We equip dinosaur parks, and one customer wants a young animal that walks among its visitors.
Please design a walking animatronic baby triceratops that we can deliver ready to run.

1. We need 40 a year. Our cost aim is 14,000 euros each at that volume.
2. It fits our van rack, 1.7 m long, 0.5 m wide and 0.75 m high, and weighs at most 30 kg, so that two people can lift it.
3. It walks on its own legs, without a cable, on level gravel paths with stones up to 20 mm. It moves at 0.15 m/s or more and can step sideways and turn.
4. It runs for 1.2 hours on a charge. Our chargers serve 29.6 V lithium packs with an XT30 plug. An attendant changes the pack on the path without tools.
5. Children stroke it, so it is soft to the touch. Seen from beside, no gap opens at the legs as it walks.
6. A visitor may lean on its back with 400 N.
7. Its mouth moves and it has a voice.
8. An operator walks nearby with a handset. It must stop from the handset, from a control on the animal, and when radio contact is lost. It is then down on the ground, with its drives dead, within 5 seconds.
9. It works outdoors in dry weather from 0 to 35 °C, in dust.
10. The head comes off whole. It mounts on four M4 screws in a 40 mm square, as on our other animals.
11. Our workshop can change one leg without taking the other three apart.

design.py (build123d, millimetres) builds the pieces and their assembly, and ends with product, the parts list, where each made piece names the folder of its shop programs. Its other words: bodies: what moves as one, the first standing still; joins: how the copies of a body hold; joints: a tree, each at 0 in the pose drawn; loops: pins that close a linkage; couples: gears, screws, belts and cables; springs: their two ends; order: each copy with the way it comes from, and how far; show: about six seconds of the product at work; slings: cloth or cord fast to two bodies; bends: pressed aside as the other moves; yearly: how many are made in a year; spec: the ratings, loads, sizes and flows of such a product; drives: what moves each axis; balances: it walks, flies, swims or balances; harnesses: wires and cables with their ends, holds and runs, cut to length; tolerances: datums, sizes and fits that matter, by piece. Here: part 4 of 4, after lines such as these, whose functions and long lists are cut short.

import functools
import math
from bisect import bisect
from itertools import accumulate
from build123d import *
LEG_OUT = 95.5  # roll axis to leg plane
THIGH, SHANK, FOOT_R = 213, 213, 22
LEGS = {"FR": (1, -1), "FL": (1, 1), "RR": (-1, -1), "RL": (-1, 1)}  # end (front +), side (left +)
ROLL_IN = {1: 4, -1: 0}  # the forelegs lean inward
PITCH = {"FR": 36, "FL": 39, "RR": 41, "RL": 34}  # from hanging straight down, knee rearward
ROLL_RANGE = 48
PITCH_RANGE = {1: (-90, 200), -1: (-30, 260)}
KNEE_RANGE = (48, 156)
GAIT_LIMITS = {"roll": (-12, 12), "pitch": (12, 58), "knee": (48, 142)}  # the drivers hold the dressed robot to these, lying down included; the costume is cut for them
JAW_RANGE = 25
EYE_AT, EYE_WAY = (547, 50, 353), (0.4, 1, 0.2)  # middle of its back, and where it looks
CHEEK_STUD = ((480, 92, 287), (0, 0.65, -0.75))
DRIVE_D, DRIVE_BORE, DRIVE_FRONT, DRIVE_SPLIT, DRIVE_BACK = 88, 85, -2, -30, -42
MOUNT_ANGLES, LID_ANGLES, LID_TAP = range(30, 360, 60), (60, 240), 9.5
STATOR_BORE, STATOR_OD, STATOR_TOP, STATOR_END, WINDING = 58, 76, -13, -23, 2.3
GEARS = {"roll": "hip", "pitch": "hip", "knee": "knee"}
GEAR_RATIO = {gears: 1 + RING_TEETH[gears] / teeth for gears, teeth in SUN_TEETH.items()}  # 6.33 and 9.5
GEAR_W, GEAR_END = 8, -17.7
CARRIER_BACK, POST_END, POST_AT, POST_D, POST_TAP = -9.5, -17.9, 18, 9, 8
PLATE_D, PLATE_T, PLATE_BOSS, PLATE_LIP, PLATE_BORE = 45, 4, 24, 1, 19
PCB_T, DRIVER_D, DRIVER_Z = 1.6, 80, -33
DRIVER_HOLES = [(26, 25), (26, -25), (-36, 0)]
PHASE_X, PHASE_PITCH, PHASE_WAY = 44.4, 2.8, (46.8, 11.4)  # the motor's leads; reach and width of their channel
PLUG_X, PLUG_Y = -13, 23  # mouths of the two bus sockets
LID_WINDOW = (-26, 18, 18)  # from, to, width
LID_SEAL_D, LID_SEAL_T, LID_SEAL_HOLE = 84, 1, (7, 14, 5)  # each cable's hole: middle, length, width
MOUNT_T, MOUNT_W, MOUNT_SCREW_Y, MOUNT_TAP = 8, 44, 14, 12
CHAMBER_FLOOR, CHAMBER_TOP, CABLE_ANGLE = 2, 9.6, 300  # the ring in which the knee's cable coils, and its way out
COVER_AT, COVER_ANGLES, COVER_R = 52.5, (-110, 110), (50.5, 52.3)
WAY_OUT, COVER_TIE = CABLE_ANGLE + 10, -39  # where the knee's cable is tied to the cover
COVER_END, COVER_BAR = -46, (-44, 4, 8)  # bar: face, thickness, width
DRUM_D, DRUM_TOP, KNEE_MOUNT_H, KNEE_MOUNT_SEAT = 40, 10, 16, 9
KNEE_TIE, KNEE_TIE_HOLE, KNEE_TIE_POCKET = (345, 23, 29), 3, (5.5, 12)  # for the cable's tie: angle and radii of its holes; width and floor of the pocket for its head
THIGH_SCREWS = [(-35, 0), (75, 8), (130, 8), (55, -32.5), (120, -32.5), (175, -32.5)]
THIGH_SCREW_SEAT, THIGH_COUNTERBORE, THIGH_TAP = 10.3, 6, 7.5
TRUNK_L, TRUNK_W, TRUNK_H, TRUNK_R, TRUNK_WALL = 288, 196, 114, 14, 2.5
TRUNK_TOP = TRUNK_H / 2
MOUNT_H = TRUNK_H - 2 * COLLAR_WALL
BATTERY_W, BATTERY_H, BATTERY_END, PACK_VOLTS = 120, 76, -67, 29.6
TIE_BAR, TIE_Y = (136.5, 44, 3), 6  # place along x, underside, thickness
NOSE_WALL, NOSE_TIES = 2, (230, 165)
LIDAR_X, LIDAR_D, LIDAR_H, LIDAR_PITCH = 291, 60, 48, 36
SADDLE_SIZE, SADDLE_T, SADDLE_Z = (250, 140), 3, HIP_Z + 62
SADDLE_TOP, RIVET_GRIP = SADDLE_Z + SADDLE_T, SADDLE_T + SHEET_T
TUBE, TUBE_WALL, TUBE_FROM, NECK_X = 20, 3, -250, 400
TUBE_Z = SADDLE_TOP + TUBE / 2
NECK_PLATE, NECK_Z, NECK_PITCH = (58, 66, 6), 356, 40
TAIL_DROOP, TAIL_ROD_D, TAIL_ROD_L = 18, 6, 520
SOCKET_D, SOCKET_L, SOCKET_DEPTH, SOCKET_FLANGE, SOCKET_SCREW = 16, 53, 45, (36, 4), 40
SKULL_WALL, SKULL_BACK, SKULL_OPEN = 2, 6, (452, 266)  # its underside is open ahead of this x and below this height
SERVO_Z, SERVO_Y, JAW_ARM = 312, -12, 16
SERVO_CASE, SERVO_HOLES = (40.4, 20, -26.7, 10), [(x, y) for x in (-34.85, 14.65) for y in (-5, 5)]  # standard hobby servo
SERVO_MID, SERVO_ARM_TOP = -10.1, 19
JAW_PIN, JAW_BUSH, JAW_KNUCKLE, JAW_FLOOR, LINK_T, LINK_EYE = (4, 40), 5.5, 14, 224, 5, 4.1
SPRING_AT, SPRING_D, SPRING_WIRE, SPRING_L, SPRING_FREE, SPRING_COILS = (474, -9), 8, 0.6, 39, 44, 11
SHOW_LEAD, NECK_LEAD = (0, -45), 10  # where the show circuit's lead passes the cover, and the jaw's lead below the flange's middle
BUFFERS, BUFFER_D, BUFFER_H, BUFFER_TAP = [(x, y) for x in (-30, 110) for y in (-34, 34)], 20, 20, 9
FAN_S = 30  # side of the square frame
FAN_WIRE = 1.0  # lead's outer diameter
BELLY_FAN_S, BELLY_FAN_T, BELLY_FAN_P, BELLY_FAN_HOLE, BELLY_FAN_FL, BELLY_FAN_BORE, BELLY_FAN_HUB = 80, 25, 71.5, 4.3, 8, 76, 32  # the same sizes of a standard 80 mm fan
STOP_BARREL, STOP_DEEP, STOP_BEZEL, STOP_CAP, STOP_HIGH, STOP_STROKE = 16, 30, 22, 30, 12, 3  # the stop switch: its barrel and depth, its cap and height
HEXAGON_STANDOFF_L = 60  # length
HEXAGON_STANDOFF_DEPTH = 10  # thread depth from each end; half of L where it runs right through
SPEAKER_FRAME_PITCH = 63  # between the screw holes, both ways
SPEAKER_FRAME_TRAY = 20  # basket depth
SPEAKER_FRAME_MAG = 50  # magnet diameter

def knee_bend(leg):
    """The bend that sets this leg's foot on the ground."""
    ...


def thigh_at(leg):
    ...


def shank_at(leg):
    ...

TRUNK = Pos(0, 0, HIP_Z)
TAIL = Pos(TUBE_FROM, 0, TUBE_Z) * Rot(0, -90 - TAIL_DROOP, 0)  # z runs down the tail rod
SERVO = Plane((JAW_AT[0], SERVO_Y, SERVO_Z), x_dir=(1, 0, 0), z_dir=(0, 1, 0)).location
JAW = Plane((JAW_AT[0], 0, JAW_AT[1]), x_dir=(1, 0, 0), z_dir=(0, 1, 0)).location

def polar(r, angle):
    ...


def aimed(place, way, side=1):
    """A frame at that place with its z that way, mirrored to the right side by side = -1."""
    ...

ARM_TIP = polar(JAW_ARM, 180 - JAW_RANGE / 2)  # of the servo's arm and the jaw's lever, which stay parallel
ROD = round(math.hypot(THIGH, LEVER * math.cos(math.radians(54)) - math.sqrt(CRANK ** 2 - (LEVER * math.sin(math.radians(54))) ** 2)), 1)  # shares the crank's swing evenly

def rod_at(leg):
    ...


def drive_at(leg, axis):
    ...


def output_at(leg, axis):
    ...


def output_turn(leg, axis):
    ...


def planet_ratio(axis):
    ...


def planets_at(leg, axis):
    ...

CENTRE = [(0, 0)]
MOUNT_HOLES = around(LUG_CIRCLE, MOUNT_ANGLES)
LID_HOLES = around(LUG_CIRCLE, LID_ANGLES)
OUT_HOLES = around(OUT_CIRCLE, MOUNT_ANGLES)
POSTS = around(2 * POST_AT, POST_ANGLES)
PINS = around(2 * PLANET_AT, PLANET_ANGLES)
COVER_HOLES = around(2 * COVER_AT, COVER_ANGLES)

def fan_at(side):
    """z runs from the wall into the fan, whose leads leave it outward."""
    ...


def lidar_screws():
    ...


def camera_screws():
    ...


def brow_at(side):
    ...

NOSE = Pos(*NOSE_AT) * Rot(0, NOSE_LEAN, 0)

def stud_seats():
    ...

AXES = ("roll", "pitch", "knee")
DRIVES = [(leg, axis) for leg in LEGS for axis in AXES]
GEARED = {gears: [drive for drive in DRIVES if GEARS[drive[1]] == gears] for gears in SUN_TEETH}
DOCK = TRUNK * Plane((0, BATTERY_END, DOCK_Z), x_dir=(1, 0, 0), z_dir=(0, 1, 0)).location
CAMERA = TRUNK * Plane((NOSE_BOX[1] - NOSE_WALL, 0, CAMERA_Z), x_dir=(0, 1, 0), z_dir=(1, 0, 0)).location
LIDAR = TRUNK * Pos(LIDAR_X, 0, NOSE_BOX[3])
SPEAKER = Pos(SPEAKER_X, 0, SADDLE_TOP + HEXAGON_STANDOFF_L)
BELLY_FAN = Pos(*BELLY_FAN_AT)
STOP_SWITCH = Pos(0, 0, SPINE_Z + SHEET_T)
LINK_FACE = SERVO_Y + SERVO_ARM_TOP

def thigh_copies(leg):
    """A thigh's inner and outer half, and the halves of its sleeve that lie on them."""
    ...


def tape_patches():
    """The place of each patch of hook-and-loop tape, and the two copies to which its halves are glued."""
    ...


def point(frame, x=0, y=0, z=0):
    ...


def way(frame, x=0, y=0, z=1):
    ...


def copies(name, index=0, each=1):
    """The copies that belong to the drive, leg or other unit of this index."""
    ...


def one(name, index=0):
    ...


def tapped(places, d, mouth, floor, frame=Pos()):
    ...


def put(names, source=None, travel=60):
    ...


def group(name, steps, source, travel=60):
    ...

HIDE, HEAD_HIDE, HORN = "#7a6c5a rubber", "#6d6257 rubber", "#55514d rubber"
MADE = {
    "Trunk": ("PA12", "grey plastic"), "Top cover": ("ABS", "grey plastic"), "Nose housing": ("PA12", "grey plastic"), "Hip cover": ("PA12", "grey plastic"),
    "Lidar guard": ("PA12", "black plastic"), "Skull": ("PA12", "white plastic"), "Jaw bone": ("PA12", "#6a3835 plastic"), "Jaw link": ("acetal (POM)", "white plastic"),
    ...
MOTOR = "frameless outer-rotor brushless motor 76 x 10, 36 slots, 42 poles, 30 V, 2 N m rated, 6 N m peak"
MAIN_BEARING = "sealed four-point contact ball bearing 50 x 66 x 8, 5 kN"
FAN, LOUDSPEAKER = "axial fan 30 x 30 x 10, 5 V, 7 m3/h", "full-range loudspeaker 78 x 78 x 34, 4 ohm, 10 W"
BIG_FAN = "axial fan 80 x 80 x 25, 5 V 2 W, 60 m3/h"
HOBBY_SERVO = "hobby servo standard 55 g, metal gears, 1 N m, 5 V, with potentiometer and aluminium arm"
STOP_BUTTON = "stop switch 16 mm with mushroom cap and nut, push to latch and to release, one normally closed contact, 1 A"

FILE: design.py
BOUGHT = {
    "Output bearing outer ring": (MAIN_BEARING, "bearing steel", 35), "Output bearing inner ring": (MAIN_BEARING, "bearing steel", 27),
    "Motor stator": (MOTOR, "copper", 135), "Motor rotor": (MOTOR, "steel", 75),
    "Needle bearing": ("drawn cup needle bearing HK0408, 4 x 8 x 8", "bearing steel", 1.6),
    "Planet pin": ("hardened and ground pin 4 h5 x 15.8, DIN 5402", "bearing steel", 1.6), "Jaw pin": ("parallel pin 4 h8 x 40, steel, ISO 2338", "steel", 3.9),
    "Rod bush": ("PTFE-lined bronze bush 8 x 10 x 8", "bronze", 1.7), "Jaw bush": ("PTFE-lined bronze bush 4 x 5.5 x 4", "bronze", 0.3),
    "Knee bush": ("PTFE-lined bronze bush 8 x 10 x 5.5, flange 15", "bronze", 1.9),
    "Mount sleeve": ("knurled compression limiter 4.5 x 6 x 4, brass", "brass", 0.4), "Foot spacer": ("flanged spacer sleeve 4.3 x 6 x 8, flange 10 x 1, steel", "zinc steel", 1.4),
    "Belly fan frame": (BIG_FAN, "plastic", 50), "Belly fan rotor": (BIG_FAN, "plastic", 30),
    "Encoder magnet": ("diametral encoder magnet 4 x 3", "nickel", 0.3), "Thermal pad": ("soft thermal pad 14 x 34 x 1.5, 3 W/mK", "silicone", 1.8),
    "Battery": ("lithium-ion battery pack 8S 29.6 V 8 Ah, 237 Wh, 30 A, with protection, thermistor, power button, XT60 socket, XT30 charging socket, latches and handle", "plastic", 1900),
    "Battery plug": ("XT60E-M panel plug, 30 A", "nylon", 7), "Processor module": ("solder-down processor module, eight cores, 5 V 8 W", "plastic", 16),
    "Fan frame": (FAN, "plastic", 5.2), "Fan rotor": (FAN, "plastic", 3.6), "Camera": ("USB wide-angle camera module 30 x 30, 5 V 1 W", "plastic", 18),
    "Lidar": ("hemispherical lidar 60 x 48, 5 V 5 W, serial", "plastic", 200), "Speaker frame": (LOUDSPEAKER, "zinc steel", 112), "Speaker magnet": (LOUDSPEAKER, "ferrite", 62),
    "Speaker cone": (LOUDSPEAKER, "paper", 3), "Speaker terminals": (LOUDSPEAKER, "brass", 0.5),
    "Speaker post": ("hexagon standoff M4 x 60, female-female, 7 across flats, brass", "brass", 19), "Tail rod": ("pultruded glass-fibre rod 6 x 520", "glass-fibre plastic", 28),
    "Stop switch": (STOP_BUTTON, "plastic", 11), "Stop cap": (STOP_BUTTON, "plastic", 5), "Stop nut": (STOP_BUTTON, "brass", 2.5),
    "Buffer": ("rubber stop buffer 20 x 20, tapped M6", "rubber", 12), "Air filter": ("filter mat 100 x 88 x 10, open-cell foam 30 ppi, with adhesive rim", "foam", 4),
    "Rib tape": ("self-adhesive hook-and-loop tape 20 x 120, mated pair", "fabric", 2.5), "Tape patch": ("self-adhesive hook-and-loop tape 20 x 50, mated pair", "fabric", 1),
    "Battery zip": ("closed-end coil zip no. 3, 200 long", "fabric", 4),
    "Servo case": (HOBBY_SERVO, "plastic", 52), "Servo arm": (HOBBY_SERVO, "aluminium", 5), "Link screw": ("shoulder screw 4 x 6, M3, 12.9", "steel", 1.7)}

# Screws in metal threads take medium thread-locker. The gears are greased for life.
STANDARD = {
    "Rotor bearing outer ring": "BEARING 625", "Rotor bearing inner ring": "BEARING 625", "Hub bearing outer ring": "BEARING 6801", "Hub bearing inner ring": "BEARING 6801",
    "Skid screw": "ISO7380 M4x16", "Buffer screw": "ISO7380 M6x10", "Output dowel": "ISO2338 3x8", "Thigh dowel": "ISO2338 3x8",
    "Carrier screw": "ISO10642 M3x10", "Driver screw": "ISO4762 M2.5x6", "Hip cover screw": "ISO4762 M3x10", "Drive screw": "ISO4762 M3x45", "Knee drive screw": "ISO4762 M3x50",
    "Output screw": "ISO4762 M4x16", "Foot screw": "ISO7380 M4x16", "Mount screw": "ISO7380 M4x12", "Tail set screw": "ISO4026 M4x5", "Rivet": "RIVET 4x6", "Standoff": "STANDOFF M3x25",
    "Servo screw": "TAPPING 2.9x9.5", "Grille screw": "TAPPING 4.8x9.5", "Crank screw": "ISO4762 M4x10", "Neck screw": "ISO4762 M4x12",
    **dict.fromkeys(("Lid screw", "Thigh screw", "Fan screw"), "ISO4762 M3x16"),
    **dict.fromkeys(("Plug screw", "Main board screw", "Cover screw", "Show board screw"), "ISO7380 M3x6"),
    **dict.fromkeys(("Nose screw", "Camera screw", "Lidar screw", "Guard screw"), "ISO7380 M3x8"), **dict.fromkeys(("Saddle screw", "Post screw", "Speaker screw"), "ISO7380 M4x8"),
    **dict.fromkeys(("Plug insert", "Trunk insert", "Fan insert", "Guard insert", "Jaw insert"), "INSERT M3x4"), **dict.fromkeys(("Saddle insert", "Skull insert"), "INSERT M4x6")}
THREADS = {
    "Drive housing": tapped(LID_HOLES, 3, DRIVE_SPLIT, DRIVE_SPLIT + LID_TAP), "Drive lid": tapped(DRIVER_HOLES, 2.5, DRIVER_Z - PCB_T, DRIVE_BACK),
    "Planet carrier": tapped(OUT_HOLES, 4, 0, CARRIER_BACK) + tapped(POSTS, 3, POST_END, POST_END + POST_TAP),
    "Roll mount": tapped(MOUNT_HOLES, 3, DRIVE_FRONT, DRIVE_FRONT + MOUNT_T) + [
        t for k in (1, -1) for t in tapped([(x, DRIVE_FRONT + MOUNT_T / 2) for x in (-MOUNT_SCREW_Y, MOUNT_SCREW_Y)], 4, k * MOUNT_H / 2, k * (MOUNT_H / 2 - MOUNT_TAP), Plane.XZ.location)],
    "Hip housing": tapped(MOUNT_HOLES + COVER_HOLES, 3, DRIVE_FRONT, CHAMBER_TOP), "Knee mount": tapped(MOUNT_HOLES, 3, KNEE_MOUNT_H, DRUM_TOP),
    "Right inner thigh": tapped(THIGH_SCREWS, 3, 0, -THIGH_TAP), "Left inner thigh": tapped(THIGH_SCREWS, 3, 0, THIGH_TAP), "Shank": tapped([(SHANK, 0)], 4, 6, -8.8, Plane.XZ.location),
    "Lidar": tapped([(x - LIDAR_X, y) for x, y in lidar_screws()], 3, 0, -8), "Camera": tapped([(y, 0) for y, _ in camera_screws()], 3, 0, -8),
    "Speaker post": tapped(CENTRE, 4, 0, HEXAGON_STANDOFF_DEPTH) + tapped(CENTRE, 4, HEXAGON_STANDOFF_L, HEXAGON_STANDOFF_L - HEXAGON_STANDOFF_DEPTH),
    "Buffer": tapped(CENTRE, 6, 0, -BUFFER_TAP), "Servo arm": tapped([(JAW_ARM, 0)], 3, SERVO_ARM_TOP, SERVO_ARM_TOP - 6),
    "Tail socket": tapped([(0, SOCKET_SCREW)], 4, SOCKET_D / 2, TAIL_ROD_D / 2 - 1, Plane.YZ.location),
    **{name: [{"male": male, "d": STOP_BARREL, "pitch": 1, "from": [0, 0, 0], "to": [0, 0, -long]}] for name, male, long in (("Stop switch", True, 12), ("Stop nut", False, 3))},
    "Link screw": [{"male": True, "d": 3, "pitch": 0.5, "from": [0, 0, 0], "to": [0, 0, -7]}]}
LOOKS = {"ferrite": "black ferrite", "paper": "black paper", "plastic": "dark grey plastic", "nylon": "yellow plastic", "silicone": "blue rubber", "bearing steel": "ground steel", "glass-fibre plastic": "white plastic",
         "rubber": "black rubber", "foam": "black rubber", "fabric": HIDE}
pieces = {name: {"folder": name.lower().replace(" ", "_"), "material": material, "finish": finish} for name, (material, finish) in MADE.items()}
pieces |= {name: {"bought": sold, "material": material, "finish": LOOKS.get(material, material), "grams": grams} for name, (sold, material, grams) in BOUGHT.items()}
pieces |= {name: {"bought": sold} for name, sold in STANDARD.items()}
for name, threads in THREADS.items():
    pieces[name]["threads"] = threads

UP, DOWN, AHEAD, BEHIND, TO_LEFT, TO_RIGHT = [0, 0, 1], [0, 0, -1], [1, 0, 0], [-1, 0, 0], [0, 1, 0], [0, -1, 0]
bodies, joins, joints, loops, couples, drives, slings, bends = {"trunk": []}, [], [], [], [], [], [], []


def tapes_on(first, second=None):
    return [one("Tape patch", k) for k, (_, a, b) in enumerate(tape_patches()) if a == first and second in (None, b)]


def hinge(name, base, moves, frame, axis, span=None):
    joints.append({"name": name, "type": "hinge", "on": base, "moves": moves, "at": point(frame), "axis": axis} | ({"range": [round(v, 2) for v in span]} if span else {}))


def joint_drive(leg, axis, fixed, turning, joint, about):
    """Enters a drive's bodies, joins and gearing, and gives the steps that build it."""
    k, frame, name, gears = DRIVES.index((leg, axis)), drive_at(leg, axis), f"{leg} {axis}", GEARS[axis]
    geared = lambda piece, each=1: copies(f"Knee {piece.lower()}" if gears == "knee" else piece, GEARED[gears].index((leg, axis)), each)
    housing, outer, inner, carrier, peg, plate, stator, rotor, magnet, lid, pad, board = (one(piece, k) for piece in (
        "Drive housing", "Output bearing outer ring", "Output bearing inner ring", "Planet carrier", "Output dowel", "Carrier plate",
        "Motor stator", "Motor rotor", "Encoder magnet", "Drive lid", "Thermal pad", "Driver board"))
    gear, sun, hub, *wheels = geared("Ring gear") + geared("Sun gear shaft") + geared("Rotor hub") + geared("Planet gear", 3)
    pins, needles, plate_screws, board_screws = (copies(piece, k, 3) for piece in ("Planet pin", "Needle bearing", "Carrier screw", "Driver screw"))
    outers, inners = ([one(f"{bearing} bearing {which} ring", k) for bearing in ("Rotor", "Hub")] for which in ("outer", "inner"))
    lid_screws = copies("Lid screw", k, 2)
    bodies[fixed] += [housing, gear, outer, stator, lid, pad, board, *board_screws, *lid_screws]
    bodies[turning] += [inner, carrier, peg, plate, *pins, *outers, *plate_screws]
    bodies[f"{name} rotor"] = [sun, rotor, hub, magnet, *inners]
    # Dowels (m6), wrapped bushes and the sun shaft's journal (k5) are tight by their tolerances, and drawn at nominal size
    joins.extend([a, b, "press"] for a, b in [(gear, housing), (outer, housing), (inner, carrier), (peg, carrier), *((pin, carrier) for pin in pins), *zip(needles, wheels),
                                              *zip(outers, (carrier, plate)), (inners[0], sun), (hub, sun)])
    joins.extend([a, b, "glue"] for a, b in [(stator, housing), (rotor, hub), (inners[1], hub), (magnet, sun), (pad, lid)])  # retaining compound for 180 C; the pad is self-adhesive
    hinge(f"{name} rotor", fixed, f"{name} rotor", frame * Pos(0, 0, GEAR_END + GEAR_W / 2), about)
    couples.append({"follows": f"{name} rotor", "drive": joint, "ratio": GEAR_RATIO[gears], "between": [sun, wheels[0]], "planet": True})
    front, back = way(frame), way(frame, z=-1)
    planet_steps = []
    for n, (place, wheel, needle) in enumerate(zip(planets_at(leg, axis), wheels, needles), 1):
        bodies[f"{name} planet {n}"] = [wheel, needle]
        hinge(f"{name} planet {n}", turning, f"{name} planet {n}", place * Pos(0, 0, GEAR_W / 2), about)
        couples.append({"follows": f"{name} planet {n}", "drive": joint, "ratio": planet_ratio(axis), "between": [wheel, gear], "planet": True})
        planet_steps += group(f"{name} planet {n}", [put(wheel), put(needle, front, 15)], back, 30)
    return [
        put(housing), put(gear, front, 25),
        *group(f"{name} carrier", [put(carrier), put([inner, outer], front, 15), put(peg, front, 10), put(pins, back, 20), put([outers[0], inners[0]], back, 25), put(sun, back, 25), *planet_steps,
                                   *group(f"{name} plate", [put(plate), put([outers[1], inners[1]], front, 10)], back, 20), put(plate_screws, back, 20)], front, 35),
        put(stator, back, 30), *group(f"{name} bell", [put(rotor), put(hub, back, 15)], back, 25), put(magnet, back, 10),  # an anvil in the output's pilot bore backs the sun while the hub is pressed on
        *group(f"{name} lid", [put(lid), put(pad, front, 15), put(board, front, 15), put(board_screws, front, 15)], back, 15), put(lid_screws, back, 25)]


def leg_unit(leg):
    """Enters a leg with its three drives, and gives the steps that build and fit it, and those that dress it."""
    k, (end, side) = list(LEGS).index(leg), LEGS[leg]
    inner, outer, liner, muscle = thigh_copies(leg)
    stocking, sleeve = liner.replace("liner", "stocking"), one("Fore sleeve" if end > 0 else "Hind sleeve", k % 2)
    crank_pin, lever_pin = one("Rod pin", k), one("Rod pin", k + len(LEGS))
    hip, cover, mount, crank, rod, shank, knee_pin, foot, spacer, foot_screw = (one(piece, k) for piece in (
        "Hip housing", "Hip cover", "Knee mount", "Knee crank", "Knee rod", "Shank", "Knee pin", "Foot", "Foot spacer", "Foot screw"))
    rod_bushes, knee_bushes, dowels, cover_screws, seals = (copies(piece, k, 2) for piece in ("Rod bush", "Knee bush", "Thigh dowel", "Hip cover screw", "Lid seal"))
    roll_screws, hip_screws, knee_screws, crank_screws, thigh_screws = (copies(piece, k, 6) for piece in ("Drive screw", "Output screw", "Knee drive screw", "Crank screw", "Thigh screw"))
    pitch_screws, mount_screws = (copies(piece, k + len(LEGS), 6) for piece in ("Drive screw", "Output screw"))
    bodies[f"{leg} hip"] = [hip, cover, seals[1], *cover_screws, *hip_screws, *pitch_screws]
    bodies[f"{leg} thigh"] = [inner, outer, mount, muscle, liner, stocking, *tapes_on(inner), *tapes_on(outer), *mount_screws, *knee_screws, *thigh_screws, *dowels, *knee_bushes]
    bodies[f"{leg} shank"] = [shank, knee_pin, lever_pin, foot, spacer, foot_screw, sleeve]
    bodies[f"{leg} crank"] = [crank, crank_pin, *crank_screws]
    bodies[f"{leg} rod"] = [rod, *rod_bushes]
    joins.extend([a, b, "press"] for a, b in [(crank_pin, crank), (knee_pin, shank), (lever_pin, shank), *((bush, rod) for bush in rod_bushes), *zip(knee_bushes, (inner, outer)), *((pin, inner) for pin in dowels)])
    joins.extend([seal, one("Drive lid", DRIVES.index((leg, axis))), "glue"] for seal, axis in zip(seals, AXES))  # self-adhesive
    # Sleeve, stocking and boot are glued into one leg, which is unhooked from the thigh and pulled off once the foot is unscrewed
    joins.extend([[stocking, muscle, "glue"], [stocking, liner, "glue"], [stocking, sleeve, "glue"], [sleeve, shank, "press"]])
    slings.append([stocking, f"{leg} thigh", f"{leg} shank"])
    # The swinging thigh stretches the hide over the padding's window, and a hind stocking lifts its hem
    bends.extend(["Left hide-1" if side > 0 else "Right hide-1", piece] for piece in [inner, outer] + [stocking] * (end < 0))
    left, right, out, inward = way(thigh_at(leg), 0, 1, 0), way(thigh_at(leg), 0, -1, 0), way(drive_at(leg, "pitch")), way(drive_at(leg, "pitch"), z=-1)
    # The carrier's full ranges, which it runs undressed; GAIT_LIMITS holds once the costume is on
    hinge(f"{leg} roll", "trunk", f"{leg} hip", drive_at(leg, "roll"), [side, 0, 0], (ROLL_IN[end] - ROLL_RANGE, ROLL_IN[end] + ROLL_RANGE))
    hinge(f"{leg} pitch", f"{leg} hip", f"{leg} thigh", drive_at(leg, "pitch"), left, [v - PITCH[leg] for v in PITCH_RANGE[end]])
    hinge(f"{leg} knee", f"{leg} thigh", f"{leg} shank", shank_at(leg), right, [v - knee_bend(leg) for v in KNEE_RANGE])
    hinge(f"{leg} crank", f"{leg} thigh", f"{leg} crank", drive_at(leg, "knee"), right)
    hinge(f"{leg} rod", f"{leg} crank", f"{leg} rod", rod_at(leg), right)
    loops.append({"between": [f"{leg} rod", f"{leg} shank"], "at": point(rod_at(leg), ROD), "axis": right})
    for axis, rated, peak, speed in (("roll", 12, 23.7, 1720), ("pitch", 12, 23.7, 1720), ("knee", 20, 45, 900)):
        drives.append({"joint": f"{leg} {axis}", "by": [one(piece, DRIVES.index((leg, axis))) for piece in ("Motor stator", "Motor rotor")], "rated": rated, "peak": peak, "speed": speed, "brake": False})
    away, toward, sole = [end, 0, 0], [-end, 0, 0], way(shank_at(leg), z=-1)
    steps = [
        put(one("Roll mount", k)), *group(f"{leg} roll drive", joint_drive(leg, "roll", "trunk", f"{leg} hip", f"{leg} roll", [side, 0, 0]), toward), put(roll_screws, toward),
        put(hip, away), put(hip_screws, away, 25),
        *group(f"{leg} pitch drive", joint_drive(leg, "pitch", f"{leg} hip", f"{leg} thigh", f"{leg} pitch", left), inward, 90), put(pitch_screws, inward),
        *group(f"{leg} knee mount", [put(mount)], out), put(mount_screws, out),
        *group(f"{leg} knee drive", joint_drive(leg, "knee", f"{leg} thigh", f"{leg} crank", f"{leg} crank", right), out),
        *group(f"{leg} inner thigh", [put(inner), put([knee_bushes[0], *dowels], out)], out), put(knee_screws, out, 70),
        *group(f"{leg} crank", [put(crank), put(crank_pin, out)], out), put(crank_screws, out),
        *group(f"{leg} shank", [put(shank), put(knee_pin, right), *group(f"{leg} rod", [put(rod), put(rod_bushes, right)], way(rod_at(leg), -1, 0, 0)), put(lever_pin, right)], out),
        *group(f"{leg} outer thigh", [put(outer), put(knee_bushes[1], inward)], out), put(thigh_screws, out),
        put(seals[0], toward, 10), put(seals[1], inward, 10), put(cover, inward), put(cover_screws, inward)]
    *upper_screws, lower_screw = copies("Mount screw", k, 3)
    fit = [*group(f"{leg} leg", steps, away, 120), put(upper_screws, UP, 20), put(lower_screw, DOWN, 20)]
    dress = [put(tapes_on(outer), out, 10), put(muscle, out),
             *({"put": names, "path": [[15 * v for v in inward], [200 * v for v in way(thigh_at(leg), 1, 0, 0)]]} for names in (tapes_on(inner), [liner])),
             {"put": [stocking], "along": muscle}, put(sleeve, way(shank_at(leg), 1, 0, 0), 110), put(foot, sole, 40), put(spacer, sole, 30), put(foot_screw, sole, 30)]
    return fit, dress


leg_steps = [leg_unit(leg) for leg in LEGS]

bodies |= {"jaw": ["Jaw bone-1", "Jaw skin-1", "Jaw insert-1", "Link screw-2", *copies("Jaw bush", 0, 2)], "servo arm": ["Servo arm-1", "Link screw-1"], "jaw link": ["Jaw link-1"]}
hinge("jaw", "trunk", "jaw", JAW, TO_LEFT, (0, JAW_RANGE))
hinge("servo arm", "trunk", "servo arm", SERVO * Pos(0, 0, SERVO_CASE[3]), TO_LEFT)
hinge("jaw link", "servo arm", "jaw link", SERVO * Pos(*ARM_TIP, SERVO_ARM_TOP + 3), TO_LEFT)
loops.append({"between": ["jaw link", "jaw"], "at": point(JAW, *ARM_TIP, LINK_FACE + 3), "axis": TO_LEFT})
drives.append({"joint": "jaw", "by": ["Servo case-1", "Servo arm-1"], "rated": 0.35, "peak": 1, "speed": 90, "brake": False})

for k, side in enumerate((-1, 1)):
    bodies[f"fan {k + 1}"] = [one("Fan rotor", k)]
    hinge(f"fan {k + 1}", "trunk", f"fan {k + 1}", TRUNK * fan_at(side), TO_LEFT)
bodies["belly fan"] = ["Belly fan rotor-1"]
hinge("belly fan", "trunk", "belly fan", BELLY_FAN * Pos(0, 0, BELLY_FAN_T), UP)
bodies["stop cap"] = ["Stop cap-1"]
joints.append({"name": "stop", "type": "slide", "on": "trunk", "moves": "stop cap", "at": point(STOP_SWITCH), "axis": DOWN, "range": [0, STOP_STROKE], "holds_by": ["Stop switch-1", "Stop cap-1"]})

STUD_FRAMES = stud_seats() + [aimed(*CHEEK_STUD, side) for side in (1, -1)]
joins += [[insert, host, "press"] for name, count, host in (
    ("Plug insert", 2, "Trunk-1"), ("Trunk insert", 12, "Trunk-1"), ("Fan insert", 4, "Trunk-1"), ("Saddle insert", 4, "Trunk-1"), ("Guard insert", 4, "Nose housing-1"), ("Skull insert", 4, "Skull-1"),
    ("Mount sleeve", 16, "Trunk-1"), ("Jaw insert", 1, "Jaw bone-1"), ("Standoff", 4, "Saddle-1")) for insert in copies(name, 0, count)]
joins += [["Battery-1", "Trunk-1", "snap"], ["Processor module-1", "Main board-1", "solder"], ["Heat sink-1", "Processor module-1", "glue"]]
joins += [["Jaw pin-1", "Skull-1", "glue"], *([bush, "Jaw bone-1", "glue"] for bush in copies("Jaw bush", 0, 2))]
joins += [["Backbone tube-1", other, "weld"] for other in ("Saddle-1", "Neck flange-1", "Tail socket-1")]  # TIG
# Padding and hide are glued into one jacket, closed along the back. It is unhooked at belly, skid, ribs and tail, and pulled off the legs
joins += [[one("Tape patch", k), copy, "glue"] for k, (_, *pair) in enumerate(tape_patches()) for copy in pair]
joins += [[tape, copy, "glue"] for k, hand in enumerate(("Right", "Left")) for tape, rib in zip(copies("Rib tape", k, 4), copies("Rib", 0, 4)) for copy in (rib, f"{hand} torso-1")]
joins += [["Air filter-1", "Skid-1", "glue"]]
joins += [[a, b, "glue"] for a, b in [  # contact adhesive
    ("Left torso-1", "Right torso-1"), ("Left hide-1", "Left torso-1"), ("Right hide-1", "Right torso-1"), ("Battery zip-1", "Left hide-1"),
    ("Tail-1", "Tail rod-1"), ("Jaw skin-1", "Jaw bone-1"), ("Head skin-1", "Skull-1"),  # tail and head come off whole, by their screws
    *((piece, "Head skin-1") for piece in ("Frill-1", "Beak-1", "Brow horn-1", "Brow horn-2", "Nose horn-1", "Eye-1", "Eye-2")),
    *((one("Stud", k), "Frill-1" if k < len(STUD_FRAMES) - 2 else "Head skin-1") for k in range(len(STUD_FRAMES)))]]

order = [
    put("Trunk-1"), put(copies("Trunk insert", 0, 12) + copies("Saddle insert", 0, 4), UP), put(copies("Plug insert", 0, 2), TO_LEFT, 180), put(copies("Fan insert", 0, 4), TO_LEFT),
    put(copies("Mount sleeve", 0, 8), UP, 20), put(copies("Mount sleeve", 1, 8), DOWN, 20),
    *group("battery lead", [put("Battery plug-1")], TO_LEFT, 180), put(copies("Plug screw", 0, 2), TO_LEFT, 180),
    *(step for fit, _ in leg_steps for step in fit),
    *group("main board", [put("Main board-1"), put("Processor module-1", UP), put("Heat sink-1", UP)], UP), put(copies("Main board screw", 0, 4), UP),
    *(put([one("Fan frame", k), one("Fan rotor", k)], UP) for k in range(2)), put(copies("Fan screw", 0, 4), TO_LEFT),
    *group("nose", [put("Nose housing-1"), put(copies("Guard insert", 0, 4), DOWN), put("Lidar-1", DOWN), put(copies("Lidar screw", 0, 2), UP, 100),
                    {"put": ["Camera-1"], "path": [[-8, 0, 0], [0, 0, 70]]}, put(copies("Camera screw", 0, 2), AHEAD), put("Lidar guard-1", DOWN), put(copies("Guard screw", 0, 4), DOWN)], UP, 160),
    put(copies("Nose screw", 0, 4), UP), put("Top cover-1", UP), put(copies("Cover screw", 0, 4), UP), put("Battery-1", TO_LEFT, 180),
    *group("frame", [put("Saddle-1"), put("Backbone tube-1", UP), put("Neck flange-1", AHEAD), put("Tail socket-1", way(TAIL)), put(copies("Standoff", 0, 4), DOWN),
                     put(copies("Rib", 0, 4), UP), put(copies("Rivet", 0, 8), DOWN), put("Spine strip-1", UP), put(copies("Rivet", 2, 4), UP),
                     put(["Stop switch-1", "Stop cap-1"], UP), {"put": ["Stop nut-1"], "path": [[0, 0, -40], [140, 0, 0]]},
                     *group("speaker", [put([f"Speaker {part}-1" for part in ("frame", "magnet", "cone", "terminals")]), put(copies("Speaker post", 0, 4), DOWN), put(copies("Speaker screw", 0, 4), UP)], BEHIND, 120), put(copies("Post screw", 0, 4), DOWN),
                     {"put": ["Show board-1"], "path": [[0, 0, 5], [120, 0, 0]]}, put(copies("Show board screw", 0, 4), UP, 20)], UP),
    put(copies("Saddle screw", 0, 4), UP), put("Tail rod-1", way(TAIL)), put("Tail set screw-1", way(TAIL, 1, 0, 0), 20),
    *group("skull", [put("Skull-1"), put(copies("Skull insert", 0, 4), BEHIND), put(["Servo case-1", "Servo arm-1"], TO_LEFT, 100), put(copies("Servo screw", 0, 4), TO_LEFT, 80), put("Jaw spring-1", DOWN),
                     *group("jaw", [put("Jaw bone-1"), put(["Jaw bush-1", "Jaw insert-1"], TO_LEFT), put("Jaw bush-2", TO_RIGHT), put("Jaw link-1", TO_LEFT), put("Link screw-2", TO_LEFT)], DOWN, 100),
                     put("Jaw pin-1", TO_LEFT), put("Link screw-1", TO_LEFT)], AHEAD),
    put(copies("Neck screw", 0, 4), BEHIND, 20),
    *group("skid", [put("Skid-1"), put(["Belly fan frame-1", "Belly fan rotor-1"], UP, 100), put(copies("Grille screw", 0, 4), DOWN), put(copies("Buffer screw", 0, 4), UP, 100), put(copies("Buffer", 0, 4), DOWN),
                    put("Air filter-1", DOWN), put(tapes_on("Skid-1", "Right torso-1"), TO_RIGHT), put(tapes_on("Skid-1", "Left torso-1"), TO_LEFT)], DOWN), put(copies("Skid screw", 0, 4), DOWN),
    put(copies("Rib tape", 0, 8), UP), put("Right torso-1", TO_RIGHT, 220), put(tapes_on("Right torso-1", "Left torso-1"), TO_LEFT, 30), put("Left torso-1", TO_LEFT, 220),
    put(tapes_on("Right torso-1", "Tail-1") + tapes_on("Left torso-1", "Tail-1"), BEHIND), put("Tail-1", way(TAIL), 430),
    *(step for _, dress in leg_steps for step in dress),
    *({"put": [f"{hand} hide-1"], "in_place": "threaded"} for hand in ("Right", "Left")), put("Battery zip-1", TO_LEFT),  # the legs are threaded through its holes
    *group("face", [put("Head skin-1"), put("Frill-1", UP, 130), put("Beak-1", AHEAD), put(copies("Brow horn", 0, 2), way(brow_at(1))), put("Nose horn-1", way(NOSE)),
                    *(put(one("Eye", k), way(aimed(EYE_AT, EYE_WAY, side)), 30) for k, side in enumerate((1, -1))), *(put(one("Stud", k), way(frame), 30) for k, frame in enumerate(STUD_FRAMES))], AHEAD, 230),
    put("Jaw skin-1", DOWN)]


# ================================================================ wiring
# Rails: the pack gives 29.6 V, 30 A through its own protection and power button to the main board's XT60.
#   Drives, 29.6 V: behind a MOSFET cut-off with precharge; a slow 12 A fuse for each leg (355 W without end, twice that for a second). The controller keeps the four legs' sum under 30 A.
#   One chain a leg, on Micro-Fit+ contacts of 13 A, carries supply and a twisted RS-485 pair to the roll, pitch and knee drivers; a switch on the knee's driver ends the bus.
#   Stop: the radio holds RUN high only while it hears the handset, through the closed contact of the switch under the hide of the back (J11). When RUN falls, the robot
#   lies down on its skid, and a timer opens the cut-off 3 s later, whatever the controller does. A broken wire stops it likewise.
#   Each driver makes its own 12 V and 3.3 V, reads the magnet on its rotor, and feeds its motor (10 A rms rated, 30 A peak) by three soldered leads. The joints have no brakes.
#   5 V, 5 A, from a 2 A fuse: processor module; camera (J6) and fans (J9, J10) behind 1 A; lidar (J7) behind 2 A; and 3.3 V for controller, inertial sensor and radio.
#   Camera and lidar belong to the carrier. The costume covers both, so the operator drives by sight.
#   Show circuit, 29.6 V from a 1.5 A fuse ahead of the cut-off (J8), so that the belly fan runs whenever the processor does: its own 5 V, 5 A for the loudspeaker's amplifier, the jaw's servo behind 3 A and the belly fan behind 1 A.
LEG_BUS = [("V", "AWG16 PTFE flex red", 12), ("GND", "AWG16 PTFE flex black", 12), ("A", "AWG26 PTFE flex yellow", 0.05), ("B", "AWG26 PTFE flex green", 0.05)]
BUS_CONTACT = {"amps": 13, "mm2": 1.35}  # Micro-Fit+
DRIVER_NETS = ("VBUS", "GND", "BUS_A", "BUS_B")
BUS_R = 2.3  # half the bundle in its braid
COIL_LEAST = 490  # degrees of wrap when the coil is most unwound
FEED_L, HIP_L, COIL_L, PHASE_L = 125, (136, 108, 85), (52, 41), 23  # free lengths


def harness(name, after, ends, run, wires, holds=None, **laid):
    """One run from the end "a" to the end "b"; wires are (net, size, amps) from pin 1 onward."""
    return {"name": name, "after": after, "ends": dict(zip("ab", ends)), "holds": holds or {}, "runs": [{"via": ["a", *run, "b"], **laid}],
            "wires": [[net, f"a.{pin}", f"b.{pin}", size, amps] for pin, (net, size, amps) in enumerate(wires, 1)]}


def socket(board, ref, **more):
    return {"board": board, "ref": ref, **more}


def terminal(copy, by, frame, at, out, row, **more):
    return {"on": copy, "by": by, "at": point(frame, *at), "out": way(frame, *out), "row": way(frame, *row), **more}


def tie(copy, frame, at, along=AHEAD, **more):
    return {"tie": copy, "at": point(frame, *at), "along": way(frame, *along), **more}


def led(frame, *places):
    return [point(frame, *place) for place in places]


def hip_coil(leg):
    """The knee's cable lies round the pitch axis like a clock spring: its length, and points on it from the outside in."""
    end, side = LEGS[leg]
    start = output_turn(leg, "pitch") + KNEE_TIE[0]
    unwinds, winds = sorted(-side * (limit - PITCH[leg]) for limit in PITCH_RANGE[end])
    wrap = COIL_LEAST - unwinds + (CABLE_ANGLE - 25 - start - COIL_LEAST + unwinds) % 360
    long = math.radians(wrap + winds) * (DRUM_D / 2 + BUS_R * (1 + (wrap + winds) / 720))  # two turns lie abreast
    mean, count = long / math.radians(wrap), round(wrap / 45)
    spread = min(mean - DRUM_D / 2 - BUS_R, DRIVE_BORE / 2 - BUS_R - mean)
    return round(long + 50), [(*polar(mean + spread * (2 * k / count - 1), start + wrap * k / count), 5.8) for k in range(count, 0, -1)]


def leg_harnesses(leg):
    k, (end, side) = list(LEGS).index(leg), LEGS[leg]
    roll, pitch, knee = (one("Driver board", DRIVES.index((leg, axis))) for axis in AXES)
    lower, upper = ("J1", "J2")[::end * side]
    hip, mount = drive_at(leg, "pitch"), output_at(leg, "pitch")
    inside = lambda *places: [point(TRUNK, end * x, side * y, z) for x, y, z in places]
    bus = lambda first: [(f"{a}>{b}" if a != b else a, size, amps) for a, b, (_, size, amps) in zip(first, DRIVER_NETS, LEG_BUS)]
    alike = {"keyed": "both sockets of a driver carry the same bus", **BUS_CONTACT}
    coil_length, coil = hip_coil(leg)
    knee_shut = one("Lid screw", 2 * DRIVES.index((leg, "knee")))
    yield harness(f"{leg} feed", "Main board screw-1", [socket("Main board-1", f"J{k + 2}", keyed="each lead reaches only its own corner", **BUS_CONTACT), socket(roll, lower, after=one("Hip housing", k), **alike)],
                  [FEED_L, *inside((79, 30, 33), (80, 64, 15), (85, 68, -14), (93, 54, -23))], bus((f"V_{leg}", "GND", f"{leg}_A", f"{leg}_B")))
    yield harness(f"{leg} hip", f"@{leg} leg", [socket(roll, upper, after=one("Hip housing", k), **alike), socket(pitch, "J2", after=one("Knee mount", k), **alike)],
                  [HIP_L[0], *inside((93, 54, 23), (84, 58, 36), (86, 35, 48), (92, 12, 46), (115, TIE_Y, 41.5)), "trunk",
                   HIP_L[1], *inside((153, TIE_Y, 41), (168, 10, 27), (180, 19, 6)), "hip", HIP_L[2], *led(hip, (34, 8, -48), (28, 22, -48), (LID_SEAL_HOLE[0], PLUG_Y, DRIVE_BACK))], bus(DRIVER_NETS),
                  {"trunk": tie("Trunk-1", TRUNK, (end * TIE_BAR[0], side * TIE_Y, TIE_BAR[1] - BUS_R)), "hip": tie(one("Hip cover", k), hip, (10, 0, COVER_BAR[0] - COVER_BAR[1] - BUS_R))}, cover="braid")
    yield harness(f"{leg} knee", f"@{leg} knee mount", [socket(pitch, "J1", **alike), socket(knee, "J1", after=knee_shut, **alike)],
                  [COIL_L[0], *led(hip, (LID_SEAL_HOLE[0], -PLUG_Y, DRIVE_BACK), (20, -27, -49), (*polar(45.5, WAY_OUT), -47)), "drive",
                   coil_length, *led(hip, (*polar(47.5, WAY_OUT), -20), (*polar(46.5, CABLE_ANGLE + 5), -4), (*polar(43, CABLE_ANGLE - 8), 4), *coil), "mount",
                   COIL_L[1], *led(mount, (*polar(26, 322), 11), (LID_WINDOW[1] - 2.8, -21, KNEE_MOUNT_H))], bus(DRIVER_NETS),
                  {"drive": tie(one("Hip cover", k), hip, (*polar(COVER_R[0] - BUS_R, WAY_OUT), COVER_TIE), UP, after=one("Hip cover", k)),
                   "mount": tie(one("Knee mount", k), mount, (*polar(sum(KNEE_TIE[1:]) / 2, KNEE_TIE[0]), DRUM_TOP - BUS_R), (*polar(1, KNEE_TIE[0] + 80), 0), after=one("Knee mount", k))}, cover="braid")
    for axis in AXES:
        n = DRIVES.index((leg, axis))
        yield harness(f"{leg} {axis} motor", f"@{leg} {axis} lid",
                      [terminal(one("Motor stator", n), "lead", drive_at(leg, axis), (PHASE_X, 0, STATOR_TOP + 1.2), DOWN, TO_LEFT, pitch=PHASE_PITCH),
                       socket(one("Driver board", n), "J3", out=way(drive_at(leg, axis)))], [PHASE_L, point(drive_at(leg, axis), PHASE_X + 0.3, 0, STATOR_END)],
                      [(f"PHASE_{phase}", "AWG16 PTFE black", 10) for phase in "UVW"], dressed=True)


harnesses = [
    *(one_harness for leg in LEGS for one_harness in leg_harnesses(leg)),
    harness("Battery", "Main board screw-1", [terminal("Battery plug-1", "solder", DOCK, (0, 0, -8), DOWN, BEHIND, pitch=7.2, after="Battery plug-1"), socket("Main board-1", "J1")],
            [80, *led(TRUNK, (0, -89, -8), (0, -89, 24))], [("GND", "AWG12 silicone black", 30), ("VBAT", "AWG12 silicone red", 30)]),
    *(harness(f"Fan {k + 1}", "Fan screw-1", [terminal(one("Fan frame", k), "lead", TRUNK * fan_at(side), (0, -FAN_S / 2 - 2, FAN_WIRE), TO_RIGHT, AHEAD, pitch=FAN_WIRE),
                                              socket("Main board-1", f"J{9 + k}", keyed="the fans are alike")],
              [42, *led(TRUNK, (side * 42, 46, 46), (side * 38, 34, 51))], [("+5V_AUX", "AWG26 red", 0.14), ("GND", "AWG26 black", 0.14)]) for k, side in enumerate((-1, 1))),
    *(harness(name, "Nose screw-1", [start, socket("Main board-1", ref)],
              [length, *led(TRUNK, rise, (258, y, 53)), "t1", NOSE_TIES[0] - NOSE_TIES[1], "t2", 145, *led(TRUNK, (TIE_BAR[0], y, 50), (70, y, 50), (38, y, 50))],
              [(rail, "AWG26 red", amps), *((net, f"AWG26 {colour}", 0.02) for net, colour in zip(signals, ("white", "green"))), ("GND", "AWG26 black", amps)],
              {f"t{k}": tie("Nose housing-1", TRUNK, (x, y, TRUNK_TOP - 1.3), after="Guard screw-1") for k, x in enumerate(NOSE_TIES, 1)}, cover="twisted")
      for name, start, ref, y, rise, rail, amps, signals, length in (
          ("Camera", terminal("Camera-1", "lead", CAMERA, (0, 0, -10), DOWN, AHEAD), "J6", TIE_Y, (285, 3, 32), "+5V_AUX", 0.2, ("USB_D-", "USB_D+"), 100),
          ("Lidar", terminal("Lidar-1", "lead", LIDAR, (0, 0, 0), UP, TO_LEFT), "J7", -TIE_Y, (280, -5, 25), "+5V_LIDAR", 1, ("LIDAR_TX", "LIDAR_RX"), 120))),
    harness("Show", "Fan screw-1", [socket("Main board-1", "J8"), socket("Show board-1", "J1", after="Saddle screw-1")],
            [115, *led(TRUNK, (38, -43, 50), (12, -45, 51), (*SHOW_LEAD, 62), (-20, -35, 74)), "post", 110, *led(TRUNK, (-15, -31, 106), (15, -28, 118), (42, -24, 112))],
            [("V_SHOW", "AWG24 red", 0.5), ("GND", "AWG24 black", 0.5), ("SHOW_TX", "AWG26 white", 0.02), ("SHOW_RX", "AWG26 green", 0.02)],
            {"post": tie("Speaker post-3", SPEAKER, (SPEAKER_FRAME_PITCH / 2 + 5.5, -SPEAKER_FRAME_PITCH / 2, -34), UP, after="Saddle screw-1")}, cover="braid"),
    harness("Stop", "Fan screw-1", [socket("Main board-1", "J11", keyed="it lies under the top cover, out of reach of the belly fan's like plug"), terminal("Stop switch-1", "spade 2.8", STOP_SWITCH, (0, 0, -STOP_DEEP - 1), DOWN, AHEAD, pitch=6, after="Saddle screw-1")],
            [130, *led(TRUNK, (-46, -40, 50), (-30, -42, 51), (-10, -45, 52), (-6, -45, 62), (-20, -22, 80)), "post", 80, *led(TRUNK, (-22, -20, 104), (-8, -6, 98))],
            [("HEARD", "AWG24 red", 0.01), ("RUN", "AWG24 white", 0.01)],
            {"post": tie("Speaker post-3", SPEAKER, (SPEAKER_FRAME_PITCH / 2 + 4, 4 - SPEAKER_FRAME_PITCH / 2, -46), UP, after="Saddle screw-1")}, cover="twisted"),
    harness("Speaker", "Show board screw-1",
            [socket("Show board-1", "J2"), terminal("Speaker terminals-1", "solder", SPEAKER, (0, -SPEAKER_FRAME_MAG / 2 - 8, -SPEAKER_FRAME_TRAY - 1.25), TO_RIGHT, AHEAD, pitch=6)],
            [130, [56, -32, 408], [25, -42, 395], [-15, -44, 370], "post", 60, [-40, -46, 400], [-57, -45, 403]], [("SPK+", "AWG24 red", 0.8), ("SPK-", "AWG24 black", 0.8)],
            {"post": tie("Speaker post-3", SPEAKER, (SPEAKER_FRAME_PITCH / 2, -SPEAKER_FRAME_PITCH / 2 - 5.6, -41), UP)}, cover="twisted"),
    harness("Belly fan", "Skid screw-1", [socket("Show board-1", "J4"), terminal("Belly fan frame-1", "lead", BELLY_FAN, (-26, 3 - BELLY_FAN_S / 2, BELLY_FAN_T), UP, AHEAD, pitch=1.4)],
            [125, [56, -42, 418], [32, -64, 390], "saddle", 68, [-3, -82, 367], [10, -98, 355], "t1", 70, "t2", 130, [14, -88, 222], [16, -52, 207]], [("+5V_FAN", "AWG26 red", 0.4), ("GND", "AWG26 black", 0.4)],
            {"saddle": tie("Saddle-1", Pos(), (8, 3 - SADDLE_SIZE[1] / 2, SADDLE_TOP + 1.3), BEHIND)}
            | {f"t{k}": {"by": "tape", "on": "Trunk-1", "at": point(TRUNK, 14, -TRUNK_W / 2 - 1.3, z), "along": DOWN} for k, z in enumerate((35, -35), 1)}, cover="twisted"),
    harness("Jaw servo", "Neck screw-1", [socket("Show board-1", "J3"), terminal("Servo case-1", "lead", SERVO, (SERVO_MID - SERVO_CASE[0] / 2, 0, -22), BEHIND, TO_LEFT)],
            [105, [92, -20, 420], [120, -14, 392], "t1", 110, "t2", 110, "t3", 150, [379, -13, 364], [388, -5, 349], [405, 0, NECK_Z - NECK_LEAD], [445, -30, 316]],
            [("GND", "AWG24 brown", 1.2), ("+5V_SERVO", "AWG24 red", 1.2), ("SERVO", "AWG24 orange", 0.02)],
            {f"t{k}": tie("Backbone tube-1", Pos(), (x, -TUBE / 2 - 1.6, TUBE_Z)) for k, x in enumerate((150, 257, 364), 1)})]


def stance(up=0, ahead=0, sway=0, nod=0, stepping=(), stride=0, lift=0, jaw=0):
    """Joint values with the trunk raised, shifted or nodding over its feet; the stepping legs reach ahead while the others push back."""
    move = {"jaw": jaw}
    for leg, (end, side) in LEGS.items():
        thigh, shank = math.radians(PITCH[leg]), math.radians(knee_bend(leg) - PITCH[leg])
        forward = SHANK * math.sin(shank) - THIGH * math.sin(thigh) - ahead + (stride if leg in stepping else -stride)
        drop = THIGH * math.cos(thigh) + SHANK * math.cos(shank) + up - end * nod - lift * (leg in stepping) + side * LEG_OUT * math.radians(sway)
        half = math.degrees(math.acos(math.hypot(forward, drop) / (THIGH + SHANK)))
        for axis, angle, drawn in (("roll", side * sway - ROLL_IN[end], -ROLL_IN[end]), ("pitch", half - math.degrees(math.atan2(forward, drop)), PITCH[leg]), ("knee", 2 * half, knee_bend(leg))):
            low, high = GAIT_LIMITS[axis]
            move[f"{leg} {axis}"] = round(min(max(angle, low), high) - drawn, 1)
    return move


trot = [{"move": stance(up=55, ahead=30, stepping=pair, **phase), "seconds": 0.3} for pair in (("FR", "RL"), ("FL", "RR")) for phase in ({"lift": 40}, {"stride": 55})]
product = {
    "name": "Walking animatronic baby triceratops (quadruped robot)",
    "yearly": 40,
    "pieces": pieces, "bodies": bodies, "joins": joins, "joints": joints, "loops": loops, "couples": couples, "drives": drives, "slings": slings, "bends": bends,
    "springs": [{"copy": "Jaw spring-1", "from": ["jaw", [*SPRING_AT, JAW_FLOOR + 3]], "to": ["trunk", [*SPRING_AT, SKULL_OPEN[1]]]}],
    "balances": True,
    "tolerances": {name: {"general": "ISO 2768-mK", "features": [{"at": [x, y, z], "position": 0.02} for x, y in PINS]}
                   for name, z in (("Planet carrier", CARRIER_BACK / 2), ("Carrier plate", POST_END - PLATE_T / 2))},
    "harnesses": harnesses,
    "order": order,
    "show": [{"move": stance(up=55, ahead=30), "seconds": 0.7}, *trot * 3, {"move": stance(up=40, sway=8, jaw=JAW_RANGE), "seconds": 0.6}, {"move": stance(up=40, sway=-8), "seconds": 0.7},
             {"move": stance(up=20, nod=-20, jaw=JAW_RANGE), "seconds": 0.7}, {"move": stance(), "seconds": 0.6}],
    "spec": {"grams": 21000, "volts": PACK_VOLTS, "watts": 160, "run_hours": 1.2,  # mass: an estimate, 15 kg of carrier and 6 kg of costume
             "loads": [{"on": "Spine strip-1", "newtons": 400, "way": DOWN}]},  # a visitor leans on the back
}
